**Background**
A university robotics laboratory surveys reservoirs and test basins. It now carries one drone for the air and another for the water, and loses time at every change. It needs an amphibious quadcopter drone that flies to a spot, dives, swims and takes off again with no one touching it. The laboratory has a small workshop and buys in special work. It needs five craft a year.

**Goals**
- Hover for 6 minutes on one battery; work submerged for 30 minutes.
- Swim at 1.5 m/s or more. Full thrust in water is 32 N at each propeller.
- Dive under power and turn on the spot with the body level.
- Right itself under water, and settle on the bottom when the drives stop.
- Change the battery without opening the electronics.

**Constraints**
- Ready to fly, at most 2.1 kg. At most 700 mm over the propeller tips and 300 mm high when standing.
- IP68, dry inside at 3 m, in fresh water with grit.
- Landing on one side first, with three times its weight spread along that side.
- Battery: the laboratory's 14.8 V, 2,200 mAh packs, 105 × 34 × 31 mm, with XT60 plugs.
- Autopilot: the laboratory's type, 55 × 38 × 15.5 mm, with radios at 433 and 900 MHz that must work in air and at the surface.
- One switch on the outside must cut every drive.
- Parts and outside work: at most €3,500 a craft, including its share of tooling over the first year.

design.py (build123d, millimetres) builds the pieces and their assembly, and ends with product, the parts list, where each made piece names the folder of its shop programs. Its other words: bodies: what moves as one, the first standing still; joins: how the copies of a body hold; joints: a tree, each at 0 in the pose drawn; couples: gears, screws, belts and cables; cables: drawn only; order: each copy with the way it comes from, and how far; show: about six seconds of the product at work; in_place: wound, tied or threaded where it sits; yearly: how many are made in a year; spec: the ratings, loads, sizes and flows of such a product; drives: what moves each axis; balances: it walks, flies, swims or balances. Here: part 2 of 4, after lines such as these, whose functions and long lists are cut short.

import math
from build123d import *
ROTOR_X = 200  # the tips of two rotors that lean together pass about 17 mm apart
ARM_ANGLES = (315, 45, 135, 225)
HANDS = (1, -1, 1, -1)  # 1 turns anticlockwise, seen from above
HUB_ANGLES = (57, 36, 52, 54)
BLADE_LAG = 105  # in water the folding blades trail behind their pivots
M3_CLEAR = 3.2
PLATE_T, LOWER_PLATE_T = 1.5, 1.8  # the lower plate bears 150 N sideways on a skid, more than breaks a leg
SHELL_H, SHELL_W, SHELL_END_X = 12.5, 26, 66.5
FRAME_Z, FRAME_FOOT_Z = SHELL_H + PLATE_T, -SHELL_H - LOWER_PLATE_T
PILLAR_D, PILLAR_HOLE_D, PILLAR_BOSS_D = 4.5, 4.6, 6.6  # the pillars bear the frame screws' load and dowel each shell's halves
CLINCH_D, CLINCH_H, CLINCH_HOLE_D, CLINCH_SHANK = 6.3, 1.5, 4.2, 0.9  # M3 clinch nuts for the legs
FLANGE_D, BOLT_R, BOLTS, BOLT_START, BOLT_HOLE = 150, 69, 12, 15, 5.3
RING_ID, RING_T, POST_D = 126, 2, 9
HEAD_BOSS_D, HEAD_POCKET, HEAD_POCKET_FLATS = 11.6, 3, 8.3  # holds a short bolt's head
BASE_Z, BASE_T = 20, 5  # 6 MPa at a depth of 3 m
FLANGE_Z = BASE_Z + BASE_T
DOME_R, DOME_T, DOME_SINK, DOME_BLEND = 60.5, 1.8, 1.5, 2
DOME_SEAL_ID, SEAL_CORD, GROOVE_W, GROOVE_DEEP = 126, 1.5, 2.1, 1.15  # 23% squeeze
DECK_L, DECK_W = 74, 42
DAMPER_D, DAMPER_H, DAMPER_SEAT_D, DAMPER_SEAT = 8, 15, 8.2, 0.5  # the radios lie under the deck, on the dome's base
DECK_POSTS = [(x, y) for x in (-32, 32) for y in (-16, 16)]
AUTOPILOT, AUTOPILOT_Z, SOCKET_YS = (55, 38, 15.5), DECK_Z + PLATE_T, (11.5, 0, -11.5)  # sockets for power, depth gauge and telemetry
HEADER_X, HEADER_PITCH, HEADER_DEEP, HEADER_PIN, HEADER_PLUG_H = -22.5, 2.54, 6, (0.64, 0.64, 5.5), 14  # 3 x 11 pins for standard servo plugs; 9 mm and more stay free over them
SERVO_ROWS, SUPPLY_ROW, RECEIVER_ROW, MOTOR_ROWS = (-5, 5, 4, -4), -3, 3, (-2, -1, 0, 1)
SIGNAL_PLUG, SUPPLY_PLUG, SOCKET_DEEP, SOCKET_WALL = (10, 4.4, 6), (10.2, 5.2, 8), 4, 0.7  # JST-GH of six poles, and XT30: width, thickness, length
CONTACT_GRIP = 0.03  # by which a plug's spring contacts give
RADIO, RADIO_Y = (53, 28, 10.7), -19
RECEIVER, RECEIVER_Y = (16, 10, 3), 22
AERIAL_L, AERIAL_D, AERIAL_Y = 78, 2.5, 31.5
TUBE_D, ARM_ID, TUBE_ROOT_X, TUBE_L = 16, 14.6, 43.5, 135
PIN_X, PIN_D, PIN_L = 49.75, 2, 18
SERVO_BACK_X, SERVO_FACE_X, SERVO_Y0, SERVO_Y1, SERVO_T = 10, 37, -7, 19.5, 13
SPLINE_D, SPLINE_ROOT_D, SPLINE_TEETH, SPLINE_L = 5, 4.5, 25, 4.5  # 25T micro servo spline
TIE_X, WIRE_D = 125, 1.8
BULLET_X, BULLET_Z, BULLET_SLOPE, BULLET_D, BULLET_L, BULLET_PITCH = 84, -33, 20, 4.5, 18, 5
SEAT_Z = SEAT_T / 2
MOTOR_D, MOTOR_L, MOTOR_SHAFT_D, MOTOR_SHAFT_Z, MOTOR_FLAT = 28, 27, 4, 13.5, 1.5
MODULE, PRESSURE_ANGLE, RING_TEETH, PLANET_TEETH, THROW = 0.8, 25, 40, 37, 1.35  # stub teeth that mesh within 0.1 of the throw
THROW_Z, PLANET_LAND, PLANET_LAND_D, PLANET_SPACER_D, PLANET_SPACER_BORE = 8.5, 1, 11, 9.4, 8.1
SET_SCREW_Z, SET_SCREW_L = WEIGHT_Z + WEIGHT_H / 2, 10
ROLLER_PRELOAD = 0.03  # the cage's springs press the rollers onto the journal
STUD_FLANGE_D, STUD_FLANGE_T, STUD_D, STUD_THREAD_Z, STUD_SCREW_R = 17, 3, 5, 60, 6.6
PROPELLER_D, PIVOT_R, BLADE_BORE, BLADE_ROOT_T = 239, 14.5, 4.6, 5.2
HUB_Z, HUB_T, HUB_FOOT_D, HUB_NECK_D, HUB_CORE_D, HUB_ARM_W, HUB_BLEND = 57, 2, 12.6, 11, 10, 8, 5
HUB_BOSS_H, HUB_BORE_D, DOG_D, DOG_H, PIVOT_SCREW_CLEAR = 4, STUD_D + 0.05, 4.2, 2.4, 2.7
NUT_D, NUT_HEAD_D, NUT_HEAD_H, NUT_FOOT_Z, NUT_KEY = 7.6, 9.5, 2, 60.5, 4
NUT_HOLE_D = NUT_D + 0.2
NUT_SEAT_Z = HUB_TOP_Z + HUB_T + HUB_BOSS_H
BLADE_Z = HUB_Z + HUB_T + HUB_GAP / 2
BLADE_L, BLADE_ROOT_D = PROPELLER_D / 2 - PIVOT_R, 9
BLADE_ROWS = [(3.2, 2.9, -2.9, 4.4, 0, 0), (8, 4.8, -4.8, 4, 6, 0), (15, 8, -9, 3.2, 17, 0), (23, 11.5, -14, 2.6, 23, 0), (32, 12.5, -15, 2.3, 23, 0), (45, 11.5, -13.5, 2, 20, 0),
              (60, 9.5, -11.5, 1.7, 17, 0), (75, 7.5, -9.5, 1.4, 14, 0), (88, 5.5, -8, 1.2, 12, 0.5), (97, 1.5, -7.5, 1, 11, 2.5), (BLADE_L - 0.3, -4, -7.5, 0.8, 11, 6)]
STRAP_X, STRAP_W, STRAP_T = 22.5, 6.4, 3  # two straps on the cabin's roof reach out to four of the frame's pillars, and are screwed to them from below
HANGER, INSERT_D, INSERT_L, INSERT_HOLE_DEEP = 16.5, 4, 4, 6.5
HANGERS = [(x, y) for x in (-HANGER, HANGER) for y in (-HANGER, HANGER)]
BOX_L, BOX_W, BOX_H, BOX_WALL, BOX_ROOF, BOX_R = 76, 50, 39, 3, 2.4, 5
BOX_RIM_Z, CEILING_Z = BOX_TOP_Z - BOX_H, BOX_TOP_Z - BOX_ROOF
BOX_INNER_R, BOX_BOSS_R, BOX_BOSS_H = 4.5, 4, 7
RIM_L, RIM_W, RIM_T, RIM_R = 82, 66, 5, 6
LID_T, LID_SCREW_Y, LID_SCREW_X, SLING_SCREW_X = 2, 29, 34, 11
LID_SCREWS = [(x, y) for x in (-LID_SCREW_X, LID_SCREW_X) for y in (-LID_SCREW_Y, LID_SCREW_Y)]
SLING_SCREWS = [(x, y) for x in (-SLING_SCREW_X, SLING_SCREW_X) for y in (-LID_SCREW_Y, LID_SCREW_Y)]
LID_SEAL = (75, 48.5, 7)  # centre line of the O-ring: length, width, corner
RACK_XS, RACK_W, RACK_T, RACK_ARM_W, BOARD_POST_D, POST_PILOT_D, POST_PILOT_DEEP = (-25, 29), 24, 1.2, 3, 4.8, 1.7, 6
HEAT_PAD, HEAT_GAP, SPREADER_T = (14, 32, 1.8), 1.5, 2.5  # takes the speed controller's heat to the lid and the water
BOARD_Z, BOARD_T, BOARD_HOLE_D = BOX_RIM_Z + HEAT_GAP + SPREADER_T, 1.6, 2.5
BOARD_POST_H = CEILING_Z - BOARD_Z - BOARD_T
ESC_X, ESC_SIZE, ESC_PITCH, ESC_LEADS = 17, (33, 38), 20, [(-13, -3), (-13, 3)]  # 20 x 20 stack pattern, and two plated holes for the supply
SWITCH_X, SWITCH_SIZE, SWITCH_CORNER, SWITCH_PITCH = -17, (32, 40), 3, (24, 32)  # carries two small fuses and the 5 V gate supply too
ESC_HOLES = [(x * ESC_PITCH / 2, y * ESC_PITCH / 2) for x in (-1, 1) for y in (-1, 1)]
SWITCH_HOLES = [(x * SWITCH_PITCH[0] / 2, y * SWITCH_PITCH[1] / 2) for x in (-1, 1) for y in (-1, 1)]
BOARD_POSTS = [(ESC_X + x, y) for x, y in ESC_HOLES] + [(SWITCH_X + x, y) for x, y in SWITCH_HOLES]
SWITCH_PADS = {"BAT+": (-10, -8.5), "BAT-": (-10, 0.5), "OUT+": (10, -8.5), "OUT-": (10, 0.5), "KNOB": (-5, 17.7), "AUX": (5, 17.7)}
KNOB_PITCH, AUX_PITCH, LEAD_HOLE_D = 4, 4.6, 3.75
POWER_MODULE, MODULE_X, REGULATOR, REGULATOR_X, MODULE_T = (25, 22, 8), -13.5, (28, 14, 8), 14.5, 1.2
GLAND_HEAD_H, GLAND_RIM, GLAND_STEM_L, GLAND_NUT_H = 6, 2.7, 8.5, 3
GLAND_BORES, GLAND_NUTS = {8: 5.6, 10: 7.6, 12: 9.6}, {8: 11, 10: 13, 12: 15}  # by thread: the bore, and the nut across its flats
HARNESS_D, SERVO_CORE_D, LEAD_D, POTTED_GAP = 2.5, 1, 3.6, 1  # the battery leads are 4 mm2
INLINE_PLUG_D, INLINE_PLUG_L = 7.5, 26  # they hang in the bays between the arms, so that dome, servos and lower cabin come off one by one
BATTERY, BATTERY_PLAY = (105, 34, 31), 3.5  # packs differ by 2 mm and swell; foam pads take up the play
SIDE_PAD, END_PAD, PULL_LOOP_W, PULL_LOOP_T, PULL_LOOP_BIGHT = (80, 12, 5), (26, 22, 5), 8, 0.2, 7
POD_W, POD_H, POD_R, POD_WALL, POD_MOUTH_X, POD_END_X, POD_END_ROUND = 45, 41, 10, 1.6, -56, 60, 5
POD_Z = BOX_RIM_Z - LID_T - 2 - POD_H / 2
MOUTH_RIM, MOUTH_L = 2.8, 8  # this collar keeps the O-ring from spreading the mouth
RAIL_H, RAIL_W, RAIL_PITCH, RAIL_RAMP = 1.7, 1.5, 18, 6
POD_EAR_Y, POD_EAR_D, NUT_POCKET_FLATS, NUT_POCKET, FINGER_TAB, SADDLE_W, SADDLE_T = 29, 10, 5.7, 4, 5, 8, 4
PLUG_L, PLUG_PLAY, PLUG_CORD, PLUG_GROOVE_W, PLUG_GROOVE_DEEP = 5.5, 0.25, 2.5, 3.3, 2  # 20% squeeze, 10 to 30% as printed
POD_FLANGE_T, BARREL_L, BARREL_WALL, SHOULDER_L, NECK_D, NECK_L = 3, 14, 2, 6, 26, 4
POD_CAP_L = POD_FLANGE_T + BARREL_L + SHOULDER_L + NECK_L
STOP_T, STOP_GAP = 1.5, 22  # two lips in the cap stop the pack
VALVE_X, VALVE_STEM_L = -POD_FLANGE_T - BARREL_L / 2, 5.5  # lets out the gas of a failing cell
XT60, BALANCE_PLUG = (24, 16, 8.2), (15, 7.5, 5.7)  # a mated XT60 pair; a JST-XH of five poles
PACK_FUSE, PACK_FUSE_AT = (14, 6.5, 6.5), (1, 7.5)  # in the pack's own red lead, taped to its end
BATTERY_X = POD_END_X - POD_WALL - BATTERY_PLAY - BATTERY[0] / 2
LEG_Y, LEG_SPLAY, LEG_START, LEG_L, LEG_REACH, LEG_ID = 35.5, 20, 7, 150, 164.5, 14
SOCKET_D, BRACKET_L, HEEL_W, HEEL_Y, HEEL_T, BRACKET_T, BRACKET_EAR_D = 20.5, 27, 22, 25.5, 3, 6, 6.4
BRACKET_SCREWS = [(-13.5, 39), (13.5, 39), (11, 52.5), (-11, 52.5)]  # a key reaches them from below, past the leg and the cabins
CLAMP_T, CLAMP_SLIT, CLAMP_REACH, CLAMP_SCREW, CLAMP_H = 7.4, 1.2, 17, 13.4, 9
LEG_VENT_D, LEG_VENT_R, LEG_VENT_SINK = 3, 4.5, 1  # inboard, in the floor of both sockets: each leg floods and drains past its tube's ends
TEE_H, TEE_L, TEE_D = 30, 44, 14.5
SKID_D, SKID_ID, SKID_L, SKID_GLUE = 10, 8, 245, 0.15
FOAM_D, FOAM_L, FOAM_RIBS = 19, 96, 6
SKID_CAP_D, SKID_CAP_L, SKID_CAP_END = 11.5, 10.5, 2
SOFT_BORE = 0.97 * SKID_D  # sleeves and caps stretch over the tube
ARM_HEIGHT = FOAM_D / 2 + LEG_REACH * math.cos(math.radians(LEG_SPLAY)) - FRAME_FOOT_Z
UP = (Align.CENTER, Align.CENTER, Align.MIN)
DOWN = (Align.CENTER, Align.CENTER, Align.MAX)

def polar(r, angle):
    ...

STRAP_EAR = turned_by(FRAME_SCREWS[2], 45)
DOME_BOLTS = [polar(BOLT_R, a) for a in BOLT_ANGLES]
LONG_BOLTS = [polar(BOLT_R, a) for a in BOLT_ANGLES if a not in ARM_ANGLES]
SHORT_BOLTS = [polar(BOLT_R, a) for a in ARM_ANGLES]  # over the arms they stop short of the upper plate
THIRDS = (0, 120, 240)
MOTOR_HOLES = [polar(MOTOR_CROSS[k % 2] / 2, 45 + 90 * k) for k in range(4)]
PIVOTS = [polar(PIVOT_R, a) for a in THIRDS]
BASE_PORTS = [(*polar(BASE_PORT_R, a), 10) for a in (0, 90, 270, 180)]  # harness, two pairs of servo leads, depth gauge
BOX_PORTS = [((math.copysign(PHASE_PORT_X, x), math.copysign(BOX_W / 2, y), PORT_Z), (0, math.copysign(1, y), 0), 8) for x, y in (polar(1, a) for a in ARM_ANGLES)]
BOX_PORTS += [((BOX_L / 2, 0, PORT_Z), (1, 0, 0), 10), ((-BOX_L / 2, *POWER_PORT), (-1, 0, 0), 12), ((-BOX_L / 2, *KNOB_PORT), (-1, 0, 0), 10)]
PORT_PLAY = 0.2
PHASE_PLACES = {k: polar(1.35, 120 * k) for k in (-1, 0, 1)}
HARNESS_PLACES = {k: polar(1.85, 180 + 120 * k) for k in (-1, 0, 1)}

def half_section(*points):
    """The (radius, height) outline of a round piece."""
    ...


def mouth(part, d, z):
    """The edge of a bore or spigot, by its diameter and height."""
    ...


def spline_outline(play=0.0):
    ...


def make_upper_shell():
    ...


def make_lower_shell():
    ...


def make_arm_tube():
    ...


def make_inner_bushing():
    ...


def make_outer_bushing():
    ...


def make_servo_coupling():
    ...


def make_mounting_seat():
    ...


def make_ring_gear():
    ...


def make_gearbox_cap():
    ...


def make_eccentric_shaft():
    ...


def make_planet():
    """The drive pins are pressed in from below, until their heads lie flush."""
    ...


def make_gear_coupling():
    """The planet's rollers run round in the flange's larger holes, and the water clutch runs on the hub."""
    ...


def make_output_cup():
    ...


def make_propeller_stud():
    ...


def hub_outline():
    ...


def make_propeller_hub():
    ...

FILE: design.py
def make_hub_plate():
    with BuildPart() as plate:
        extrude(hub_outline(), amount=HUB_T)
        with Locations((0, 0, HUB_T)):
            Cylinder(HUB_NECK_D / 2, HUB_BOSS_H, align=UP)
        Hole(NUT_HOLE_D / 2)
        with Locations(*PIVOTS):
            Hole(PIVOT_SCREW_CLEAR / 2)
    return plate.part


NUT_TOP_Z, NUT_SOCKET = NUT_SEAT_Z + NUT_HEAD_H, 4
PROPELLER_NUT = [(NUT_D / 2 - 0.3, NUT_FOOT_Z), (NUT_D / 2, NUT_FOOT_Z + 0.3), (NUT_D / 2, NUT_SEAT_Z), (NUT_HEAD_D / 2, NUT_SEAT_Z), (NUT_HEAD_D / 2, NUT_TOP_Z - 0.8), (NUT_HEAD_D / 2 - 0.8, NUT_TOP_Z)]
NUT_THREAD_L = 7.5


def make_propeller_nut():
    with BuildPart() as nut:
        revolve(half_section((STUD_D / 2, NUT_FOOT_Z), *PROPELLER_NUT, (2.1, NUT_TOP_Z), (2.1, NUT_FOOT_Z + NUT_THREAD_L), (STUD_D / 2, NUT_FOOT_Z + NUT_THREAD_L)), Axis.Z)
        with BuildSketch(Plane.XY.offset(NUT_TOP_Z)):
            RegularPolygon(NUT_KEY / 2, 6, major_radius=False)
        extrude(amount=-NUT_SOCKET, mode=Mode.SUBTRACT)
    return nut.part


def aerofoil(s, lead, trail, thick, twist, droop, hand):
    chord, slope = lead - trail, math.tan(math.radians(twist))
    blunt = min(1, max(0, (thick / chord - 0.3) * 2))  # the neck is an oval
    points = []
    for k in range(16):
        t = k * math.pi / 8
        u = (1 - math.cos(t)) / 2
        y = lead - chord * u
        half = thick / 2 * math.sin(t) * (1 + 0.45 * (1 - blunt) * math.cos(t))
        points.append((s, hand * y, y * slope - droop + half + 0.12 * (1 - blunt) * chord * u * (1 - u)))
    return Face(Wire([Edge.make_spline([Vector(p) for p in points], periodic=True, parameters=list(range(17)))]))


def blade(hand):
    with BuildPart() as part:
        loft([aerofoil(*row, hand) for row in BLADE_ROWS])
        Cylinder(BLADE_ROOT_D / 2, BLADE_ROOT_T)
        Hole(BLADE_BORE / 2)
    return part.part


def make_blade_ccw():
    return blade(1)


def make_blade_cw():
    return blade(-1)


def make_motor_stator():
    with BuildPart() as stator:
        revolve(half_section((2.2, 0), (12.5, 0), (MOTOR_D / 2, -5), (11, -5), (11, -4.5), (4.5, -4.5), (4.5, -22), (2.2, -22)), Axis.Z)
        with BuildSketch(Plane.XY.offset(-8)):  # 12 wound teeth, 23 x 12
            Circle(11.5)
            with PolarLocations(9.5, 12):
                Rectangle(5, 1, mode=Mode.SUBTRACT)
            Circle(2.2, mode=Mode.SUBTRACT)
        extrude(amount=-12)
        with Locations(*MOTOR_HOLES):
            Hole(1.5, 4)
        with Locations((-MOTOR_D / 2, 0, -3.5)):  # where the phase wires leave
            Box(8, 3 * WIRE_D + 1, 4, mode=Mode.SUBTRACT)
    return stator.part


def make_motor_rotor():
    r, top = MOTOR_SHAFT_D / 2, MOTOR_SHAFT_Z + SEAT_Z
    with BuildPart() as rotor:
        revolve(half_section((0, top), (r - 0.3, top), (r, top - 0.3), (r, -22.5), (4, -22.5), (4, -25), (11, -25), (11.9, -21.5), (11.9, -5.5), (MOTOR_D / 2, -5.5), (MOTOR_D / 2, -21.5),
                             (12.7, -MOTOR_L), (r, -MOTOR_L), (r, -MOTOR_L - 2), (0, -MOTOR_L - 2)), Axis.Z)
        with Locations((0, 0, -MOTOR_L)):
            with PolarLocations(7.5, 5):
                Hole(2.5, 2)
        with Locations((-MOTOR_FLAT, 0, top)):
            Box(2, MOTOR_SHAFT_D, 10, align=(Align.MAX, Align.CENTER, Align.MAX), mode=Mode.SUBTRACT)
    return rotor.part


def make_servo_case():
    with BuildPart() as case:
        with Locations((SERVO_BACK_X, SERVO_Y0, 0)):
            Box(SERVO_FACE_X - SERVO_BACK_X, SERVO_Y1 - SERVO_Y0, SERVO_T, align=(Align.MIN, Align.MIN, Align.CENTER))
        fillet(case.edges().filter_by(Axis.X), 1)
        for x in (SERVO_BACK_X + 4, SERVO_FACE_X - 8):  # sealed seams
            with BuildSketch(Plane.YZ.offset(x)):
                with Locations(((SERVO_Y0 + SERVO_Y1) / 2, 0)):
                    Rectangle(30, 15)
                    RectangleRounded(SERVO_Y1 - SERVO_Y0 - 0.5, SERVO_T - 0.5, 0.8, mode=Mode.SUBTRACT)
            extrude(amount=0.3, mode=Mode.SUBTRACT)
        with Locations(Plane.YZ.offset(SERVO_FACE_X)):
            Hole(SPLINE_D / 2 + 0.05, 4)
    return case.part


def make_servo_output():
    with BuildPart() as output:
        Cylinder(SPLINE_D / 2, 3.9, align=DOWN)
        with BuildSketch():
            Polygon(*spline_outline(), align=None)
        extrude(amount=SPLINE_L)
    return output.part


def make_cable_tie():
    r, low = TUBE_D / 2, -TUBE_D / 2 - WIRE_D - 0.5
    side, foot = polar(r, -30), 1.5 * WIRE_D + 0.6
    with BuildSketch(Plane.YZ) as bundle:
        with BuildLine():
            ThreePointArc(side, (0, r), (-side[0], side[1]))
            Polyline((-side[0], side[1]), (-foot, low), (foot, low), side)
        make_face()
    with BuildPart() as tie:
        extrude(offset(bundle.sketch, 0.9, mode=Mode.PRIVATE), amount=1.25, both=True)
        with Locations((0, r + 1.9, 0)):
            Box(4.5, 3.4, 4.5)
        extrude(bundle.sketch, amount=3, both=True, mode=Mode.SUBTRACT)
    return tie.part


# ================================================================ dome cabin
def dome_section(inset):
    """The dome's solid outline, from the axis to the flange's edge; inset DOME_T gives the tool that it is formed over."""
    r, level = DOME_R - inset, DOME_T - inset
    with BuildSketch(Plane.XZ) as section:
        with Locations((0, -DOME_SINK)):
            Circle(r)
        Rectangle(FLANGE_D, 2 * FLANGE_D, align=(Align.MAX, Align.CENTER), mode=Mode.SUBTRACT)
        with Locations((0, level)):
            Rectangle(FLANGE_D, FLANGE_D, align=(Align.MIN, Align.MAX), mode=Mode.SUBTRACT)
            Rectangle(FLANGE_D / 2, 10, align=(Align.MIN, Align.MAX))
        fillet([v for v in section.vertices() if abs(v.Y - level) < 0.01 and 1 < v.X < DOME_R + 1], DOME_BLEND + inset)
    return section.sketch


def make_dome():
    with BuildPart() as dome:
        revolve(dome_section(0), Axis.Z)
        revolve(dome_section(DOME_T), Axis.Z, mode=Mode.SUBTRACT)
        with Locations(*DOME_BOLTS):
            Hole(BOLT_HOLE / 2)
    return dome.part


DOME_SEAL_R = (DOME_SEAL_ID + GROOVE_W) / 2


def make_dome_base():
    with BuildPart() as base:
        Cylinder(FLANGE_D / 2, BASE_T, align=UP)
        with BuildSketch(Plane.XY.offset(BASE_T)):  # O-ring face groove
            Circle(DOME_SEAL_R + GROOVE_W / 2)
            Circle(DOME_SEAL_R - GROOVE_W / 2, mode=Mode.SUBTRACT)
        extrude(amount=-GROOVE_DEEP, mode=Mode.SUBTRACT)
        with Locations(*[(*p, BASE_T) for p in DECK_POSTS]):
            Hole(DAMPER_SEAT_D / 2, DAMPER_SEAT)
        with Locations(*DOME_BOLTS):
            Hole(BOLT_HOLE / 2)
        for x, y, d in BASE_PORTS:
            with Locations((x, y)):
                Hole((d + PORT_PLAY) / 2)
    return base.part


def make_dome_ring():
    with BuildPart() as ring:
        with BuildSketch():
            Circle(FLANGE_D / 2)
            Circle(RING_ID / 2, mode=Mode.SUBTRACT)
        extrude(amount=-RING_T)
        with Locations(*LONG_BOLTS):
            Cylinder(POST_D / 2, BASE_Z - FRAME_Z, align=DOWN)
        with Locations(*SHORT_BOLTS):
            Cylinder(HEAD_BOSS_D / 2, RING_T + HEAD_POCKET, align=DOWN)
        with BuildSketch(Plane.XY.offset(-RING_T)):
            with Locations(*SHORT_BOLTS):
                RegularPolygon(HEAD_POCKET_FLATS / 2, 6, major_radius=False)
        extrude(amount=-HEAD_POCKET, mode=Mode.SUBTRACT)
        with Locations(*DOME_BOLTS):
            Hole(BOLT_HOLE / 2)
    return ring.part


def make_deck():
    with BuildPart() as deck:
        with BuildSketch():
            RectangleRounded(DECK_L, DECK_W, 5)
            SlotOverall(60, 26, mode=Mode.SUBTRACT)
        extrude(amount=PLATE_T)
        with Locations(*DECK_POSTS):
            Hole(M3_CLEAR / 2)
    return deck.part


def make_damper():
    with BuildPart() as damper:
        r = DAMPER_D / 2
        revolve(half_section((0, 0), (r, 0), (r, 2), (r - 0.8, DAMPER_H / 2), (r, DAMPER_H - 2), (r, DAMPER_H), (1.5, DAMPER_H), (1.5, DAMPER_H - 5.5), (0, DAMPER_H - 5.5)), Axis.Z)
    return damper.part


def keyed_prism(width, thickness, length):
    """A plug's body or its socket's hollow, along z; two chamfers key it."""
    with BuildPart() as prism:
        with BuildSketch() as outline:
            Rectangle(width, thickness)
            chamfer(outline.vertices().group_by(Axis.Y)[-1], 1)
        extrude(amount=length)
    return prism.part


def keyed_plug(size):
    with BuildPart() as plug:
        add(keyed_prism(size[0] + CONTACT_GRIP, size[1] + CONTACT_GRIP, size[2]))
        with Locations((0, 0, size[2])):
            Hole(HARNESS_D / 2, 1)
    return plug.part


def keyed_socket(size):
    """It stands on a board; z counts from its floor."""
    with BuildPart() as socket:
        with Locations((0, 0, SOCKET_DEEP)):
            Box(size[0] + 2 * SOCKET_WALL, size[1] + 2 * SOCKET_WALL, SOCKET_DEEP + SOCKET_WALL, align=DOWN)
        add(keyed_prism(*size), mode=Mode.SUBTRACT)
    return socket.part


def header_plug(rows):
    with BuildPart() as plug:
        Box(3 * HEADER_PITCH, rows * HEADER_PITCH - 0.04, HEADER_PLUG_H, align=UP)
        with GridLocations(HEADER_PITCH, HEADER_PITCH, 3, rows):
            Box(HEADER_PIN[0] - CONTACT_GRIP, HEADER_PIN[1] - CONTACT_GRIP, HEADER_PIN[2], align=UP, mode=Mode.SUBTRACT)
        with Locations((0, 0, HEADER_PLUG_H)):
            Box(3 * HEADER_PITCH - 1, HEADER_PITCH - 0.5, 1, align=DOWN, mode=Mode.SUBTRACT)  # where the cores enter
    return plug.part


# the floor of each socket, in its unit's coordinates
AUTOPILOT_SOCKETS = [Plane((AUTOPILOT[0] / 2 - SOCKET_DEEP, y, AUTOPILOT[2] - 5), x_dir=(0, 1, 0), z_dir=(1, 0, 0)).location for y in SOCKET_YS]
RADIO_SOCKET = Plane((SOCKET_DEEP - RADIO[0] / 2, -6.5, RADIO[2] / 2), x_dir=(0, -1, 0), z_dir=(-1, 0, 0)).location
MODULE_SOCKET, REGULATOR_SOCKET = Pos(0, -7.5, MODULE_T + SOCKET_WALL), Pos(-3, 0, MODULE_T + SOCKET_WALL) * Rot(0, 0, 90)
ESC_SOCKET = Plane((15, 0, BOARD_T + SOCKET_WALL + SIGNAL_PLUG[1] / 2), x_dir=(0, -1, 0), z_dir=(-1, 0, 0)).location


def make_autopilot():
    length, width, height = AUTOPILOT
    with BuildPart() as case:
        Box(length, width, height, align=UP)
        fillet(case.edges().filter_by(Axis.Z), 2)
        chamfer(case.edges().group_by(Axis.Z)[-1], 1)
        with Locations(*AUTOPILOT_SOCKETS):
            add(keyed_prism(*SIGNAL_PLUG), mode=Mode.SUBTRACT)
        with Locations((HEADER_X, 0, height - HEADER_DEEP)):  # four motor and four servo outputs, their supply rail, and the radio input
            Box(8, 30, HEADER_DEEP, align=UP, mode=Mode.SUBTRACT)
            with GridLocations(HEADER_PITCH, HEADER_PITCH, 3, 11):
                Box(*HEADER_PIN, align=UP)
    return case.part


def make_telemetry_radio():
    length, width, height = RADIO
    with BuildPart() as radio:
        Box(length, width, height, align=UP)
        fillet(radio.edges().filter_by(Axis.Z), 2)
        with Locations(Plane((length / 2, -8, height / 2), z_dir=(1, 0, 0))):
            Cylinder(3.2, 7, align=UP)
        with Locations((length / 2 + 5, -8, 1.5)):  # stub aerial
            Cylinder(3.5, 24, align=UP)
        fillet(radio.edges().sort_by(Axis.Z)[-1], 2.5)
        with Locations(RADIO_SOCKET):
            add(keyed_prism(*SIGNAL_PLUG), mode=Mode.SUBTRACT)
    return radio.part


def module(size, chips, socket=None, plug=None):
    """A small bought circuit board with its larger parts: (x, y, length, width)."""
    with BuildPart() as board:
        Box(size[0], size[1], MODULE_T, align=UP)
        for x, y, length, width in chips:
            with Locations((x, y, 0)):
                Box(length, width, size[2], align=UP)
        if socket:
            with Locations(socket):
                add(keyed_socket(plug))
    return board.part


def make_receiver():
    return module(RECEIVER, [(-3.7, 3.2, 3.5, 3), (2.7, 3.2, 3.5, 3)])


def make_aerial():
    with BuildPart() as aerial:
        Box(10, 4, 4, align=UP)
        with Locations(Plane.YZ.shift_origin((0, 0, 2))):
            Cylinder(AERIAL_D / 2, AERIAL_L)
    return aerial.part


def make_regulator():
    return module(REGULATOR, [(7.5, 0, 10, 10)], REGULATOR_SOCKET, SUPPLY_PLUG)


def make_power_module():
    return module(POWER_MODULE, [(0, 4, 6.5, 12)], MODULE_SOCKET, SIGNAL_PLUG)


def make_speed_controller():
    with BuildPart() as board:
        with BuildSketch():
            RectangleRounded(*ESC_SIZE, 3)
        extrude(amount=BOARD_T)
        Box(*HEAT_PAD[:2], SPREADER_T, align=DOWN)  # heat spreader over the 24 MOSFETs
        with BuildSketch(Plane.XY.offset(BOARD_T)):  # a controller for each motor
            with GridLocations(7, 9, 2, 2):
                Rectangle(5, 5)
        extrude(amount=0.6)
        with Locations(ESC_SOCKET):
            add(keyed_socket(SIGNAL_PLUG))
        with Locations(*ESC_HOLES):
            Hole(BOARD_HOLE_D / 2)
        with Locations(*ESC_LEADS):
            Hole(LEAD_HOLE_D / 2)
    return board.part


def make_switch_board():
    with BuildPart() as board:
        with BuildSketch():
            RectangleRounded(*SWITCH_SIZE, SWITCH_CORNER)
        extrude(amount=BOARD_T)
        with Locations(*SWITCH_HOLES):
            Hole(BOARD_HOLE_D / 2)
        with Locations(*[SWITCH_PADS[name] for name in ("BAT+", "BAT-", "OUT+", "OUT-")]):
            Hole(LEAD_HOLE_D / 2)
    return board.part


# ================================================================ lower cabin
STRAP_HOLES = [(x, side * y) for x, y in ((HANGER, HANGER), STRAP_EAR) for side in (1, -1)]


def make_cabin_strap():
    with BuildPart() as strap:
        with BuildSketch() as outline:
            with Locations((STRAP_X, 0)):
                SlotCenterToCenter(2 * STRAP_EAR[1], STRAP_W, rotation=90)
            for x, y in STRAP_HOLES:
                with Locations(((x + STRAP_X) / 2, y)):
                    SlotCenterToCenter(STRAP_X - x, STRAP_W)
            fillet([v for v in outline.vertices() if abs(v.X - STRAP_X + STRAP_W / 2) < 0.01], 1.2)
        extrude(amount=STRAP_T)
        with Locations(*STRAP_HOLES):
            Hole(M3_CLEAR / 2)
    return strap.part


def box_room():
    with BuildSketch() as room:
        RectangleRounded(BOX_L - 2 * BOX_WALL, BOX_W - 2 * BOX_WALL, BOX_INNER_R)
    return room.sketch


def box_ceiling():
    """The deep part of the room, between the four bosses that the cabin hangs by."""
    wall_y = BOX_W / 2 - BOX_WALL
    with BuildSketch() as ceiling:
        add(box_room())
        for x, y in HANGERS:
            with Locations((x, y + math.copysign(BOX_BOSS_R, y))):
                SlotCenterToCenter(2 * BOX_BOSS_R, 2 * BOX_BOSS_R, rotation=90, mode=Mode.SUBTRACT)
        fillet([v for v in ceiling.vertices() if abs(abs(v.Y) - wall_y) < 0.01 and abs(v.X) < HANGER + BOX_BOSS_R + 0.01], BOX_INNER_R)
    return ceiling.sketch


def seal_line(grow=0.0):
    with BuildSketch() as line:
        RectangleRounded(LID_SEAL[0] + 2 * grow, LID_SEAL[1] + 2 * grow, LID_SEAL[2] + grow)
    return line.sketch

def make_lower_cabin():
    """Open side down; z counts from the rim."""
    with BuildPart() as box:
        with BuildSketch():
            RectangleRounded(BOX_L, BOX_W, BOX_R)
        extrude(amount=BOX_H)
        with BuildSketch():
            RectangleRounded(RIM_L, RIM_W, RIM_R)
        extrude(amount=RIM_T)
        extrude(box_room(), amount=BOX_H - BOX_ROOF - BOX_BOSS_H, mode=Mode.SUBTRACT)
        extrude(box_ceiling(), amount=BOX_H - BOX_ROOF, dir=(0, 0, 1), mode=Mode.SUBTRACT)
        extrude(seal_line(GROOVE_W / 2) - seal_line(-GROOVE_W / 2), amount=GROOVE_DEEP, mode=Mode.SUBTRACT)
        with Locations(*LID_SCREWS, *SLING_SCREWS):
            Hole(INSERT_D / 2, RIM_T)  # for M3 inserts
        with Locations(*[(*p, BOX_H) for p in HANGERS]):
            Hole(INSERT_D / 2, INSERT_HOLE_DEEP)  # blind, for M3 inserts
        for (x, y, z), way, d in BOX_PORTS:
            with Locations(Plane((x, y, z - BOX_RIM_Z), z_dir=way)):
                Hole((d + PORT_PLAY) / 2, BOX_WALL)
    return box.part


def make_cabin_lid():
    with BuildPart() as lid:
        with BuildSketch():
            RectangleRounded(RIM_L, RIM_W, RIM_R)
        extrude(amount=LID_T)
        with Locations(*LID_SCREWS, *SLING_SCREWS):
            Hole(M3_CLEAR / 2)
    return lid.part


def make_board_rack():
    """It hangs from the cabin's ceiling and carries all four boards, so that the lid comes off with no wire on it and the fuses and solder pads lie open."""
    with BuildPart() as rack:
        with BuildSketch():
            with Locations((sum(RACK_XS) / 2, 0)):
                RectangleRounded(RACK_XS[1] - RACK_XS[0], RACK_W, 2)
            for x, y in SWITCH_HOLES:  # the arms pass between the penetrators' stems
                post = Vector(SWITCH_X + x, y)
                root = Vector(SWITCH_X + x / 2, math.copysign(RACK_W / 2 - RACK_ARM_W + 0.5, y))
                SlotCenterPoint((post + root) / 2, post, RACK_ARM_W)
        extrude(amount=RACK_T)
        with Locations(*BOARD_POSTS):
            Cylinder(BOARD_POST_D / 2, BOARD_POST_H, align=UP)
        with Locations(*[(*p, BOARD_POST_H) for p in BOARD_POSTS]):
            Hole(POST_PILOT_D / 2, POST_PILOT_DEEP)
    return rack.part


def pad_of(size):
    with BuildPart() as pad:
        Box(*size, align=DOWN)
    return pad.part


def cord_ring(length, width, corner, cord):
    """An O-ring as it lies in a groove with straight sides."""
    with BuildPart() as ring:
        with BuildSketch(mode=Mode.PRIVATE) as line:
            RectangleRounded(length, width, corner)
        with BuildSketch(Plane.XZ):
            with Locations((length / 2, 0)):
                Circle(cord / 2)
        sweep(path=line.wire())
    return ring.part


def make_lid_seal():
    return cord_ring(*LID_SEAL, SEAL_CORD)


def o_ring(bore, cord):
    with BuildPart() as ring:
        Torus((bore + cord) / 2, cord / 2)
    return ring.part


def bulkhead_stem(d, length=GLAND_STEM_L):
    """Outline of a threaded stem under a head that has a face groove for its O-ring."""
    return [(d / 2 - 0.5, -length), (d / 2, -length + 0.5), (d / 2, GROOVE_DEEP), (d / 2 + GROOVE_W, GROOVE_DEEP), (d / 2 + GROOVE_W, 0), (d / 2 + GLAND_RIM, 0)]


def penetrator(d):
    bore = GLAND_BORES[d]
    with BuildPart() as gland:
        revolve(half_section((bore / 2, -GLAND_STEM_L), *bulkhead_stem(d), (d / 2 + GLAND_RIM, 2), (d / 2 + 1.5, 2.5),
                             (d / 2 + 1.5, GLAND_HEAD_H - 0.5), (d / 2 + 1, GLAND_HEAD_H), (bore / 2, GLAND_HEAD_H)), Axis.Z)
        with Locations((0, 0, 2.5)):  # spanner flats
            with PolarLocations(d / 2 + 1.5, 2):
                Box(2, d, GLAND_HEAD_H, align=UP, mode=Mode.SUBTRACT)
    return gland.part


def potting(d, wire_d, places):
    """The polyurethane that fills a penetrator from end to end; it bonds to the wires' polyurethane jackets and bends with them."""
    with BuildPart() as plug:
        with Locations((0, 0, GLAND_HEAD_H)):
            Cylinder(GLAND_BORES[d] / 2, GLAND_HEAD_H + GLAND_STEM_L, align=DOWN)
        with Locations(*places.values()):
            Hole(wire_d / 2)
    return plug.part


def make_relief_valve():
    with BuildPart() as valve:
        revolve(half_section((1.5, -VALVE_STEM_L), *bulkhead_stem(8, VALVE_STEM_L), (4 + GLAND_RIM, 2), (5, 2.5), (5, 4.5), (4.5, 5), (0, 5), (0, 1), (1.5, 1)), Axis.Z)
        with Locations((0, 0, 3.5)):  # outlets behind the poppet
            with PolarLocations(5, 4):
                Box(2, 2, 1, mode=Mode.SUBTRACT)
    return valve.part


def make_switch_knob():
    with BuildPart() as knob:
        revolve(half_section((0, -GLAND_STEM_L), *bulkhead_stem(10), (8, 0), (8, 8), (5, 8), (5, 10), (8, 10), (8, 22), (7, 23), (0, 23)), Axis.Z)
        with Locations((0, 0, 12)):
            with PolarLocations(8.6, 10):
                Cylinder(1.4, 12, align=UP, mode=Mode.SUBTRACT)
        with Locations((-2, 0, -GLAND_STEM_L), (2, 0, -GLAND_STEM_L)):
            Box(0.6, 2.8, 3, align=DOWN)
    return knob.part


def make_depth_gauge():
    with BuildPart() as gauge:
        revolve(half_section((0, -GLAND_STEM_L), *bulkhead_stem(10), (5 + GLAND_RIM, 8), (6.5, 9), (1.7, 9), (1.7, 7), (0, 7)), Axis.Z)
    return gauge.part


# ================================================================ battery cabin
def pod_section(x, inset=0.0):
    with BuildSketch(Plane.YZ.offset(x)) as section:
        RectangleRounded(POD_W - 2 * inset, POD_H - 2 * inset, POD_R - inset)
    return section.sketch


def neck_section(x, inset=0.0):
    with BuildSketch(Plane.YZ.offset(x)) as section:
        RectangleRounded(NECK_D - 2 * inset, NECK_D - 2 * inset, NECK_D / 2 - 1 - inset)
    return section.sketch


def pod_flange(x, overhang=0.0):
    """The collar round the mouth, with an ear for each screw."""
    with BuildSketch(Plane.YZ.offset(x)) as flange:
        RectangleRounded(POD_W + 2 * MOUTH_RIM, POD_H + 2 * MOUTH_RIM, POD_R + MOUTH_RIM)
        SlotCenterToCenter(2 * (POD_EAR_Y + overhang), POD_EAR_D)
    return flange.sketch


def pod_rails():
    """They guide the pack, and ramp up from the mouth."""
    start = POD_MOUTH_X + MOUTH_L
    with BuildPart() as rails:
        with BuildSketch(Plane.YZ.offset(start)):
            with GridLocations(1, RAIL_PITCH, 1, 2):
                Rectangle(POD_W - POD_WALL, RAIL_W)
            with GridLocations(RAIL_PITCH, 1, 2, 1):
                Rectangle(RAIL_W, POD_H - POD_WALL)
        extrude(amount=POD_END_X - POD_END_ROUND - start)
        loft([pod_section(start, POD_WALL), pod_section(start + RAIL_RAMP, POD_WALL + RAIL_H)], mode=Mode.SUBTRACT)
        extrude(pod_section(start, POD_WALL + RAIL_H), amount=POD_END_X - start, mode=Mode.SUBTRACT)
    return rails.part


def make_battery_cabin():
    top = BOX_RIM_Z - LID_T - POD_Z
    with BuildPart() as pod:
        extrude(pod_section(POD_MOUTH_X), amount=POD_END_X - POD_MOUTH_X)
        fillet(pod.edges().group_by(Axis.X)[-1], POD_END_ROUND)
        extrude(pod_flange(POD_MOUTH_X), amount=MOUTH_L)
        with BuildSketch(Plane.XY.offset(top)):  # saddles under the lid
            with Locations((-SLING_SCREW_X, 0), (SLING_SCREW_X, 0)):
                SlotCenterToCenter(2 * LID_SCREW_Y, SADDLE_W - 1, rotation=90)
        extrude(amount=-SADDLE_T)
        with Locations((-SLING_SCREW_X, 0, top), (SLING_SCREW_X, 0, top)):
            Box(SADDLE_W - 1, POD_W + 2, POD_R + 3, align=DOWN)
        room = extrude(pod_section(POD_MOUTH_X, POD_WALL), amount=POD_END_X - POD_MOUTH_X - POD_WALL, mode=Mode.PRIVATE)
        add(room.fillet(POD_END_ROUND - POD_WALL, room.edges().group_by(Axis.X)[-1]), mode=Mode.SUBTRACT)
        loft([pod_section(POD_MOUTH_X, POD_WALL - 0.6), pod_section(POD_MOUTH_X + 1, POD_WALL)], mode=Mode.SUBTRACT)  # leads the O-ring in
        add(pod_rails())
        with Locations(*[(*p, top) for p in SLING_SCREWS]):
            Hole(1.7, SADDLE_T)
        with Locations(Plane.YZ.offset(POD_MOUTH_X)):
            with GridLocations(2 * POD_EAR_Y, 1, 2, 1):
                Hole(1.7, MOUTH_L)
        with BuildSketch(Plane.YZ.offset(POD_MOUTH_X + MOUTH_L)):  # the nuts are bonded into these pockets
            with GridLocations(2 * POD_EAR_Y, 1, 2, 1):
                RegularPolygon(NUT_POCKET_FLATS / 2, 6, major_radius=False, rotation=90)
        extrude(amount=-NUT_POCKET, mode=Mode.SUBTRACT)
    return pod.part


PLUG_SEAL_INSET = POD_WALL + PLUG_GROOVE_DEEP - PLUG_CORD / 2
BARREL_END_X = -POD_FLANGE_T - BARREL_L


def cap_room():
    """The cap's hollow, in which the plugs and the slack of the leads are stowed."""
    neck_x, throat = BARREL_END_X - SHOULDER_L + 1, POD_WALL + PLUG_GROOVE_DEEP + 1.5
    with BuildPart() as room:
        extrude(pod_section(PLUG_L, throat), amount=1 - POD_FLANGE_T - PLUG_L)
        extrude(pod_section(1 - POD_FLANGE_T, BARREL_WALL), amount=-BARREL_L)
        loft([pod_section(BARREL_END_X + 1, BARREL_WALL), neck_section(neck_x, 2.5)])
        extrude(neck_section(neck_x, 2.5), amount=BOX_WALL - NECK_L - 1)
        with Locations(*[(PLUG_L - STOP_T / 2, 0, side * (STOP_GAP + POD_R) / 2) for side in (1, -1)]):
            Box(STOP_T, POD_W, POD_R, mode=Mode.SUBTRACT)
    return room.part


def make_battery_cap():
    """x counts from the cabin's mouth; the ears overhang the cabin's, for the fingers to pull on."""
    with BuildPart() as cap:
        extrude(pod_flange(0, FINGER_TAB), amount=-POD_FLANGE_T)
        extrude(pod_section(-POD_FLANGE_T), amount=-BARREL_L)
        loft([pod_section(BARREL_END_X), neck_section(BARREL_END_X - SHOULDER_L)])
        extrude(neck_section(BARREL_END_X - SHOULDER_L), amount=-NECK_L)
        fillet(cap.edges().group_by(Axis.X)[0], 1.5)
        extrude(pod_section(0, POD_WALL + PLUG_PLAY), amount=PLUG_L)
        chamfer(cap.edges().group_by(Axis.X)[-1], 0.5)
        groove_x = (PLUG_L - PLUG_GROOVE_W) / 2
        extrude(pod_section(groove_x, POD_WALL) - pod_section(groove_x, POD_WALL + PLUG_GROOVE_DEEP), amount=PLUG_GROOVE_W, mode=Mode.SUBTRACT)
        add(cap_room(), mode=Mode.SUBTRACT)
        with Locations(Plane((-POD_CAP_L, 0, 0), z_dir=(-1, 0, 0))):
            Hole((12 + PORT_PLAY) / 2, BOX_WALL)
        with Locations((VALVE_X, 0, POD_H / 2)):
            Hole((8 + PORT_PLAY) / 2, BARREL_WALL)
        with Locations(Plane.YZ):
            with GridLocations(2 * POD_EAR_Y, 1, 2, 1):
                Hole(1.7, POD_FLANGE_T)
    return cap.part


XT60_PITCH = 7.2


def make_battery_plug():
    """The craft's plug in the pack's socket, along x."""
    with BuildPart() as plug:
        with BuildSketch(Plane.YZ) as outline:
            Rectangle(*XT60[1:])
            chamfer(outline.vertices().group_by(Axis.X)[-1], 2.5)
        extrude(amount=XT60[0] / 2, both=True)
        for end in (1, -1):
            with Locations(*[Plane((end * XT60[0] / 2, side * XT60_PITCH / 2, 0), z_dir=(end, 0, 0)) for side in (1, -1)]):
                Hole(LEAD_D / 2, 1)  # the leads' solder cups
    return plug.part


def make_pack_fuse():
    """A cartridge fuse in its in-line holder, along x."""
    with BuildPart() as fuse:
        Box(*PACK_FUSE)
        fillet(fuse.edges().filter_by(Axis.X), 1)
        with Locations(*[Plane((end * PACK_FUSE[0] / 2, 0, 0), z_dir=(end, 0, 0)) for end in (1, -1)]):
            Hole(LEAD_D / 2, 1)  # the leads' solder cups
    return fuse.part


def make_balance_plug():
    with BuildPart() as plug:
        Box(*BALANCE_PLUG)
        with Locations((0, BALANCE_PLUG[1] / 2, 0)):  # where the ribbon enters
            Box(BALANCE_PLUG[0] - 2, 2, 1.4, mode=Mode.SUBTRACT)
    return plug.part


def make_cap_seal():
    return cord_ring(POD_H - 2 * PLUG_SEAL_INSET, POD_W - 2 * PLUG_SEAL_INSET, POD_R - PLUG_SEAL_INSET, PLUG_CORD)


BATTERY_ROUND = 3


def make_battery():
    with BuildPart() as pack:
        Box(*BATTERY)
        fillet(pack.edges(), BATTERY_ROUND)
    return pack.part


def make_pull_loop():
    """A tape round the pack, with a bight at the cap's end."""
    half_l, half_w = BATTERY[0] / 2, BATTERY[1] / 2
    with BuildSketch() as inside:
        Polygon((half_l, -half_w), (half_l, half_w), (-half_l, half_w), (-half_l - PULL_LOOP_BIGHT, half_w / 2), (-half_l, 0), (-half_l, -half_w), align=None)
        fillet(inside.vertices(), BATTERY_ROUND)
    with BuildPart() as loop:
        extrude(offset(inside.sketch, PULL_LOOP_T, mode=Mode.PRIVATE), amount=PULL_LOOP_W / 2, both=True)
        extrude(inside.sketch, amount=PULL_LOOP_W, both=True, mode=Mode.SUBTRACT)
    return loop.part


# ================================================================ undercarriage
LEG_PLANE = Plane((0, LEG_Y, 0), x_dir=(1, 0, 0), z_dir=(0, *polar(1, LEG_SPLAY - 90)))
BRACKET_CLAMP_S = BRACKET_L - CLAMP_H / 2


def make_leg_bracket():
    """z counts from the underside of the lower plate."""
    with BuildPart() as bracket:
        with Locations(LEG_PLANE.offset(-5)):
            Cylinder(SOCKET_D / 2, BRACKET_L + 5, align=UP)
        with Locations(LEG_PLANE.offset(BRACKET_L)):  # clamp ear, outboard
            Box(CLAMP_T, CLAMP_REACH, BRACKET_L - 2, align=(Align.CENTER, Align.MAX, Align.MAX))
        with BuildSketch():  # the heel bears on the plate
            with Locations((0, HEEL_Y)):
                RectangleRounded(HEEL_W, BRACKET_SCREWS[0][1] - HEEL_Y + 3, 3, align=(Align.CENTER, Align.MIN))
        extrude(amount=-HEEL_T)
        with BuildSketch():
            Polygon(*BRACKET_SCREWS, align=None)
            offset(amount=BRACKET_EAR_D / 2)
        extrude(amount=-BRACKET_T)
        with Locations((0, HEEL_Y, 0)):
            Box(60, 70, 30, align=UP, mode=Mode.SUBTRACT)
            Box(60, 10, 60, align=(Align.CENTER, Align.MAX, Align.CENTER), mode=Mode.SUBTRACT)
        with Locations(LEG_PLANE.offset(LEG_START)):
            Cylinder(TUBE_D / 2, BRACKET_L, align=UP, mode=Mode.SUBTRACT)
        with Locations(LEG_PLANE.location * Pos(0, LEG_VENT_R, LEG_START - LEG_VENT_SINK) * Rot(-90, 0, 0)):  # vent
            Cylinder(LEG_VENT_D / 2, SOCKET_D / 2, align=UP, mode=Mode.SUBTRACT)
        with Locations(LEG_PLANE.offset(BRACKET_L)):
            Cone(TUBE_D / 2 - 0.5, TUBE_D / 2 + 0.5, 1, align=DOWN, mode=Mode.SUBTRACT)
        with Locations(LEG_PLANE.offset(LEG_START + 3)):
            Box(CLAMP_SLIT, CLAMP_REACH + 1, BRACKET_L, align=(Align.CENTER, Align.MAX, Align.MIN), mode=Mode.SUBTRACT)
        with Locations(LEG_PLANE.location * Pos(0, -CLAMP_SCREW, BRACKET_CLAMP_S) * Rot(0, 90, 0)):
            Hole(1.7, CLAMP_T)
        with Locations(*BRACKET_SCREWS):
            Hole(1.7, BRACKET_T)
    return bracket.part


TEE_CLAMP_Z, TEE_FLOOR_Z = TEE_H - CLAMP_H / 2, LEG_REACH - LEG_START - LEG_L


def make_t_joint():
    """The skid is bonded in along x; two screws close the slit on the leg, along z."""
    with BuildPart() as tee:
        Cylinder(SOCKET_D / 2, TEE_H, align=UP)
        chamfer(tee.edges().group_by(Axis.Z)[0], (SOCKET_D - TEE_D) / 2 + 0.2)
        with Locations(Plane.YZ):
            Cylinder(TEE_D / 2, TEE_L)
        with BuildSketch(Plane.XZ):
            with Locations((0, TEE_CLAMP_Z)):
                RectangleRounded(2 * CLAMP_REACH, CLAMP_H - 0.4, 2.5)
        extrude(amount=CLAMP_T / 2, both=True)
        with Locations((0, 0, TEE_FLOOR_Z)):
            Cylinder(TUBE_D / 2, TEE_H, align=UP, mode=Mode.SUBTRACT)
        with Locations(Pos(0, -LEG_VENT_R, TEE_FLOOR_Z - LEG_VENT_SINK) * Rot(90, 0, 0)):  # drain
            Cylinder(LEG_VENT_D / 2, SOCKET_D / 2, align=UP, mode=Mode.SUBTRACT)
        with Locations(Plane.YZ):
            Hole((SKID_D + SKID_GLUE) / 2)
        chamfer(mouth(tee, TUBE_D, TEE_H) + mouth(tee, SKID_D + SKID_GLUE, 0).filter_by(lambda edge: abs(edge.arc_center.X) == TEE_L / 2), 0.5)
        with Locations((0, 0, TEE_D / 2 + 1)):
            Box(TEE_L, CLAMP_SLIT, TEE_H, align=UP, mode=Mode.SUBTRACT)
        with Locations(Plane.XZ):
            with Locations((-CLAMP_SCREW, TEE_CLAMP_Z), (CLAMP_SCREW, TEE_CLAMP_Z)):
                Hole(1.7, CLAMP_T)
    return tee.part


def sleeve(inner_d, outer_d, length):
    with BuildPart() as part:
        Cylinder(outer_d / 2, length, align=UP)
        Hole(inner_d / 2)
    return part.part


def make_leg_tube():
    return sleeve(LEG_ID, TUBE_D, LEG_L)


def make_skid_tube():
    return sleeve(SKID_ID, SKID_D, SKID_L)


def make_foam_sleeve():
    r, pitch = FOAM_D / 2, FOAM_L / FOAM_RIBS
    ribs = [p for k in range(FOAM_RIBS) for p in ((r - 1.8, k * pitch + 0.6), (r, k * pitch + 1.8), (r, (k + 1) * pitch - 1.8), (r - 1.8, (k + 1) * pitch - 0.6))]
    with BuildPart() as foam:
        revolve(half_section((SOFT_BORE / 2, 0), (r - 1.8, 0), *ribs, (r - 1.8, FOAM_L), (SOFT_BORE / 2, FOAM_L)), Axis.Z)
    return foam.part


def make_skid_cap():
    with BuildPart() as cap:
        with Locations((0, 0, SKID_CAP_END)):
            Cylinder(SKID_CAP_D / 2, SKID_CAP_L, align=DOWN)
        fillet(cap.edges().sort_by(Axis.Z)[-1], 1.5)
        Cylinder(SOFT_BORE / 2, SKID_CAP_L, align=DOWN, mode=Mode.SUBTRACT)
    return cap.part


# ================================================================ standard parts
def screw(d, length, head, key, tip=0.12):
    """head: the (radius, height) outline above the bearing face; key: its hexagon socket across flats."""
    with BuildPart() as part:
        revolve(half_section((0, -length), (d / 2 - tip * d, -length), (d / 2, -length + tip * d), (d / 2, 0), *head, (0, head[-1][1])), Axis.Z)
        with BuildSketch(Plane.XY.offset(head[-1][1])):
            RegularPolygon(key / 2, 6, major_radius=False)
        extrude(amount=-0.55 * head[-1][1], mode=Mode.SUBTRACT)
    return part.part


def button_screw(d, length):
    r, h, key = {2.5: (2.35, 1.4, 1.5), 3: (2.85, 1.65, 2)}[d]
    return screw(d, length, [(r, 0), (r, 0.15 * h), (0.9 * r, 0.45 * h), (0.7 * r, 0.8 * h), (0.45 * r, h)], key)


def cap_screw(d, length):
    r, key = {2: (1.9, 1.5), 3: (2.75, 2.5)}[d]
    return screw(d, length, [(r, 0), (r, 0.9 * d), (r - 0.08 * d, d)], key)


def tapping_screw(d, length):
    r, h = 0.95 * d, 0.83 * d
    with BuildPart() as part:
        revolve(half_section((0, -length), (0.1 * d, -length), (d / 2, -length + 0.8 * d), (d / 2, 0), (r, 0), (r, 0.58 * h), (0.66 * r, h), (0, h)), Axis.Z)
        with Locations((0, 0, h)):
            Box(d, 0.2 * d, h, mode=Mode.SUBTRACT)
            Box(0.2 * d, d, h, mode=Mode.SUBTRACT)
    return part.part


def hexagon(flats, height):
    with BuildPart() as part:
        with BuildSketch():
            RegularPolygon(flats / 2, 6, major_radius=False)
        extrude(amount=height)
        edge = 0.06 * flats
        revolve(half_section((0, 0), (flats / 2, 0), (flats * 0.6, edge), (flats * 0.6, height - edge), (flats / 2, height), (0, height)), Axis.Z, mode=Mode.INTERSECT)
    return part.part


def nut(d, flats, height):
    with BuildPart() as part:
        add(hexagon(flats, height))
        Hole(d / 2)
    return part.part


def lock_nut(d, flats, height, whole_height):
    with BuildPart() as part:
        add(hexagon(flats, height))
        with Locations((0, 0, height)):  # the collar that holds the nylon ring
            Cone(0.475 * flats, 0.4 * flats, whole_height - height, align=UP)
        Hole(d / 2)
    return part.part


def hex_bolt(length):
    with BuildPart() as part:
        add(hexagon(8, 3.5))
        revolve(half_section((0, 0), (2.5, 0), (2.5, 0.6 - length), (1.9, -length), (0, -length)), Axis.Z)
    return part.part


def make_clinch_nut():
    with BuildPart() as part:
        Cylinder(CLINCH_D / 2, CLINCH_H, align=UP)
        Cylinder(CLINCH_HOLE_D / 2, CLINCH_SHANK, align=DOWN)
        Hole(1.5)
    return part.part


def make_insert():
    with BuildPart() as part:
        Cylinder(INSERT_D / 2, INSERT_L, align=DOWN)
        Hole(1.5)
    return part.part


def make_set_screw():
    with BuildPart() as part:
        Cylinder(1.5, SET_SCREW_L, align=DOWN)
        chamfer(part.edges().sort_by(Axis.Z)[0], 0.36)
        with BuildSketch():
            RegularPolygon(0.75, 6, major_radius=False)
        extrude(amount=-3, mode=Mode.SUBTRACT)
    return part.part


def make_coupling_pin():
    """ISO 8752, as it sits in its hole; the slot lies in the line of the load."""
    with BuildPart() as pin:
        Cylinder(PIN_D / 2, PIN_L)
        chamfer(pin.edges().filter_by(GeomType.CIRCLE), 0.2)
        Hole(PIN_D / 2 - 0.4)
        with Locations((0, -PIN_D / 2, 0)):
            Box(0.24, PIN_D, PIN_L, mode=Mode.SUBTRACT)
    return pin.part


def make_phase_connector():
    """A mated pair of bullet contacts in their sleeves, along x."""
    with BuildPart() as connector:
        with Locations(Plane.YZ):
            Cylinder(BULLET_D / 2, BULLET_L)
        chamfer(connector.edges().filter_by(GeomType.CIRCLE), 0.8)
        with Locations(*[Plane((end * BULLET_L / 2, 0, 0), z_dir=(end, 0, 0)) for end in (1, -1)]):
            Hole(WIRE_D / 2, 1)  # the wires' solder cups
    return connector.part


def make_inline_plug():
    """A sealed plug, keyed and latched into its socket, along x."""
    with BuildPart() as plug:
        with Locations(Plane.YZ):
            Cylinder(INLINE_PLUG_D / 2 - 1, INLINE_PLUG_L)
            Cylinder(INLINE_PLUG_D / 2, INLINE_PLUG_L - 8)
        chamfer(plug.edges().filter_by(GeomType.CIRCLE).filter_by(lambda edge: edge.radius > INLINE_PLUG_D / 2 - 0.5), 0.6)
        with Locations(*[Plane((end * INLINE_PLUG_L / 2, 0, 0), z_dir=(end, 0, 0)) for end in (1, -1)]):
            Hole(HARNESS_D / 2, 1)
    return plug.part


def bearing_ring(seat_d, race_d, width):
    with BuildPart() as ring:
        add(sleeve(*sorted((seat_d, race_d)), width))
        chamfer(mouth(ring, seat_d, 0) + mouth(ring, seat_d, width), 0.15)
    return ring.part


def inner_ring(size):
    return bearing_ring(size[0], size[0] + 0.35 * (size[1] - size[0]), size[2])


def outer_ring(size):
    return bearing_ring(size[1], size[0] + 0.35 * (size[1] - size[0]) + 0.3, size[2])


def clutch_cup(size):
    bore, outside, width = size
    with BuildPart() as cup:
        Cylinder(outside / 2, width, align=UP)
        chamfer(cup.edges().filter_by(GeomType.CIRCLE), 0.3)
        Hole(bore / 2 + 0.4)
        with Locations((0, 0, width / 2)):
            Cylinder(outside / 2 - 0.5, width - 1.2, mode=Mode.SUBTRACT)
    return cup.part


def clutch_rollers(size):
    bore, outside, width = size
    roller = (outside - bore) / 2 - 0.55
    with BuildPart() as rollers:
        with Locations((0, 0, width / 2)):
            Cylinder(bore / 2 + 0.75 * roller, width - 1.4)
            Hole(bore / 2 + 0.25 * roller)
            with PolarLocations((bore + roller) / 2 - ROLLER_PRELOAD, int(bore) + 2):
                Cylinder(roller / 2, width - 2)
    return rollers.part


# ================================================================ places
BODY = Pos(0, 0, ARM_HEIGHT) * Rot(0, 0, 90)  # the craft's nose, its own +x, points to +y
ALONG_X, OVER = Rot(0, 90, 0), Rot(180, 0, 0)
ARMS = [BODY * Rot(0, 0, a) for a in ARM_ANGLES]
UNITS = [arm * Pos(ROTOR_X, 0, 0) for arm in ARMS]
PLANETS = [unit * Pos(THROW, 0, THROW_Z) for unit in UNITS]
HUBS = [unit * Rot(0, 0, hub - a) for unit, hub, a in zip(UNITS, HUB_ANGLES, ARM_ANGLES)]
BLADES = [[hub * Rot(0, 0, a) * Pos(PIVOT_R, 0, BLADE_Z) * Rot(0, 0, -hand * BLADE_LAG) for a in THIRDS] for hub, hand in zip(HUBS, HANDS)]
BULLETS = [{k: arm * Pos(BULLET_X, k * BULLET_PITCH, BULLET_Z) * Rot(0, -BULLET_SLOPE, 0) for k in PHASE_PLACES} for arm in ARMS]
SIDES = [BODY * Rot(0, 0, a) * Pos(0, 0, FRAME_FOOT_Z) for a in (180, 0)]
LEGS = [side * LEG_PLANE.location for side in SIDES]
TEES = [leg * Pos(0, 0, LEG_REACH) * OVER for leg in LEGS]
SKID_ENDS = [tee * Rot(0, way * 90, 0) for tee in TEES for way in (1, -1)]
CLAMPS = [leg * Pos(0, -CLAMP_SCREW, BRACKET_CLAMP_S) * ALONG_X for leg in LEGS] + [tee * Pos(x, 0, TEE_CLAMP_Z) * Rot(-90, 0, 0) for tee in TEES for x in (-CLAMP_SCREW, CLAMP_SCREW)]
RIM, POD = BODY * Pos(0, 0, BOX_RIM_Z), BODY * Pos(0, 0, POD_Z)
MOUTH = POD * Pos(POD_MOUTH_X, 0, 0)
PACK = POD * Pos(BATTERY_X, 0, 0)
SIDE_PADS = [PACK * Rot(a, 0, 0) * Pos(0, 0, (POD_W if a % 180 else POD_H) / 2 - POD_WALL) for a in (0, 90, 180, 270)]
STOWED_PLUG = MOUTH * Pos(-8.5, 3.5, -7) * Rot(25, 12, 85)
STOWED_BALANCE = MOUTH * Pos(-4.5, -11, -1) * Rot(-90, 0, 0)
FUSE = PACK * Pos(-(BATTERY[0] + PACK_FUSE[1]) / 2, *PACK_FUSE_AT) * Rot(0, 0, -90)
CEILING, ESC = BODY * Pos(0, 0, CEILING_Z), BODY * Pos(ESC_X, 0, BOARD_Z)
MODULE_PLACE, REGULATOR_PLACE = (CEILING * Pos(x, 0, -RACK_T) * OVER for x in (MODULE_X, REGULATOR_X))
AUTOPILOT_PLACE, RADIO_PLACE = BODY * Pos(0, 0, AUTOPILOT_Z), BODY * Pos(0, RADIO_Y, FLANGE_Z)
*HEADER_PLUGS, MOTOR_PLUG = (AUTOPILOT_PLACE * Pos(HEADER_X, row * HEADER_PITCH, AUTOPILOT[2] - HEADER_DEEP) for row in (*SERVO_ROWS, SUPPLY_ROW, RECEIVER_ROW, sum(MOTOR_ROWS) / len(MOTOR_ROWS)))
SIGNAL_PLUGS = [*[AUTOPILOT_PLACE * socket for socket in AUTOPILOT_SOCKETS], RADIO_PLACE * RADIO_SOCKET, MODULE_PLACE * MODULE_SOCKET, ESC * ESC_SOCKET]
SWITCH = BODY * Pos(SWITCH_X, 0, BOARD_Z + BOARD_T) * Rot(0, 180, 0)  # its fuses face the lid
# each servo's plug lies in the bay beside its arm: the bay's angle, and the side of it that the arm is on
SERVO_BAYS = [(270, 1), (90, -1), (90, 1), (270, -1)]
SERVO_PLUGS = [BODY * Rot(0, 0, bay) * Pos(61 + 4 * side, 3 * side, -7) * Rot(0, 0, -90 * side) for bay, side in SERVO_BAYS]
HARNESS_PLUGS = {k: BODY * Pos(63, 8 * k, -14) * Rot(0, -105, 0) for k in HARNESS_PLACES}
# every fitting that passes a wall, facing the water: its place, its thread and the wall's thickness
FITTINGS = [(BODY * Plane(at, x_dir=(0, 0, 1), z_dir=way).location, d, BOX_WALL) for at, way, d in BOX_PORTS] + [(BODY * Pos(x, y, BASE_Z) * OVER, d, BASE_T) for x, y, d in BASE_PORTS]
FITTINGS += [(MOUTH * Pos(-POD_CAP_L, 0, 0) * Rot(0, -90, 0), 12, BOX_WALL), (MOUTH * Pos(VALVE_X, 0, POD_H / 2) * Rot(0, 0, 90), 8, BARREL_WALL)]
FITTINGS_OF = {size: [(place, wall) for place, d, wall in FITTINGS if d == size] for size in GLAND_BORES}
*PHASE_GLANDS, VALVE = (place for place, wall in FITTINGS_OF[8])
BOX_GLAND, KNOB, DOME_GLAND, *SERVO_GLANDS, GAUGE = (place for place, wall in FITTINGS_OF[10])
POWER_GLAND, CAP_GLAND = (place for place, wall in FITTINGS_OF[12])


def at(place, x=0.0, y=0.0, z=0.0):
    return [round(v, 3) for v in (place * Pos(x, y, z)).position]


def way(place, x=0.0, y=0.0, z=0.0):
    return [round(v, 5) for v in ((place * Pos(x, y, z)).position - place.position).normalized()]


if __name__ == "__main__":
    upper_shell, lower_shell, pillar = make_upper_shell(), make_lower_shell(), sleeve(3, PILLAR_D, 2 * SHELL_H)
    servo_case, servo_output, servo_coupling = make_servo_case(), make_servo_output(), make_servo_coupling()
    arm_tube, inner_bushing, outer_bushing, strap, cable_tie = make_arm_tube(), make_inner_bushing(), make_outer_bushing(), make_cabin_strap(), make_cable_tie()
    seat, stator, rotor, shaft, set_screw = make_mounting_seat(), make_motor_stator(), make_motor_rotor(), make_eccentric_shaft(), make_set_screw()

    planet, ring_gear, gear_coupling, gearbox_cap, cup = make_planet(), make_ring_gear(), make_gear_coupling(), make_gearbox_cap(), make_output_cup()
    stud, hub, hub_plate, propeller_nut, blade_ccw, blade_cw = make_propeller_stud(), make_propeller_hub(), make_hub_plate(), make_propeller_nut(), make_blade_ccw(), make_blade_cw()
    bracket, tee, leg_tube, skid_tube, foam, skid_cap = make_leg_bracket(), make_t_joint(), make_leg_tube(), make_skid_tube(), make_foam_sleeve(), make_skid_cap()
    damper, row_plug, signal_plug = make_damper(), header_plug(1), keyed_plug(SIGNAL_PLUG)
    glands, gland_seals = {d: penetrator(d) for d in GLAND_BORES}, {d: o_ring(d, SEAL_CORD) for d in GLAND_BORES}
    gland_nuts = {d: nut(d, flats, GLAND_NUT_H) for d, flats in GLAND_NUTS.items()}
    phase_potting, harness_potting = potting(8, WIRE_D, PHASE_PLACES), potting(10, HARNESS_D, HARNESS_PLACES)
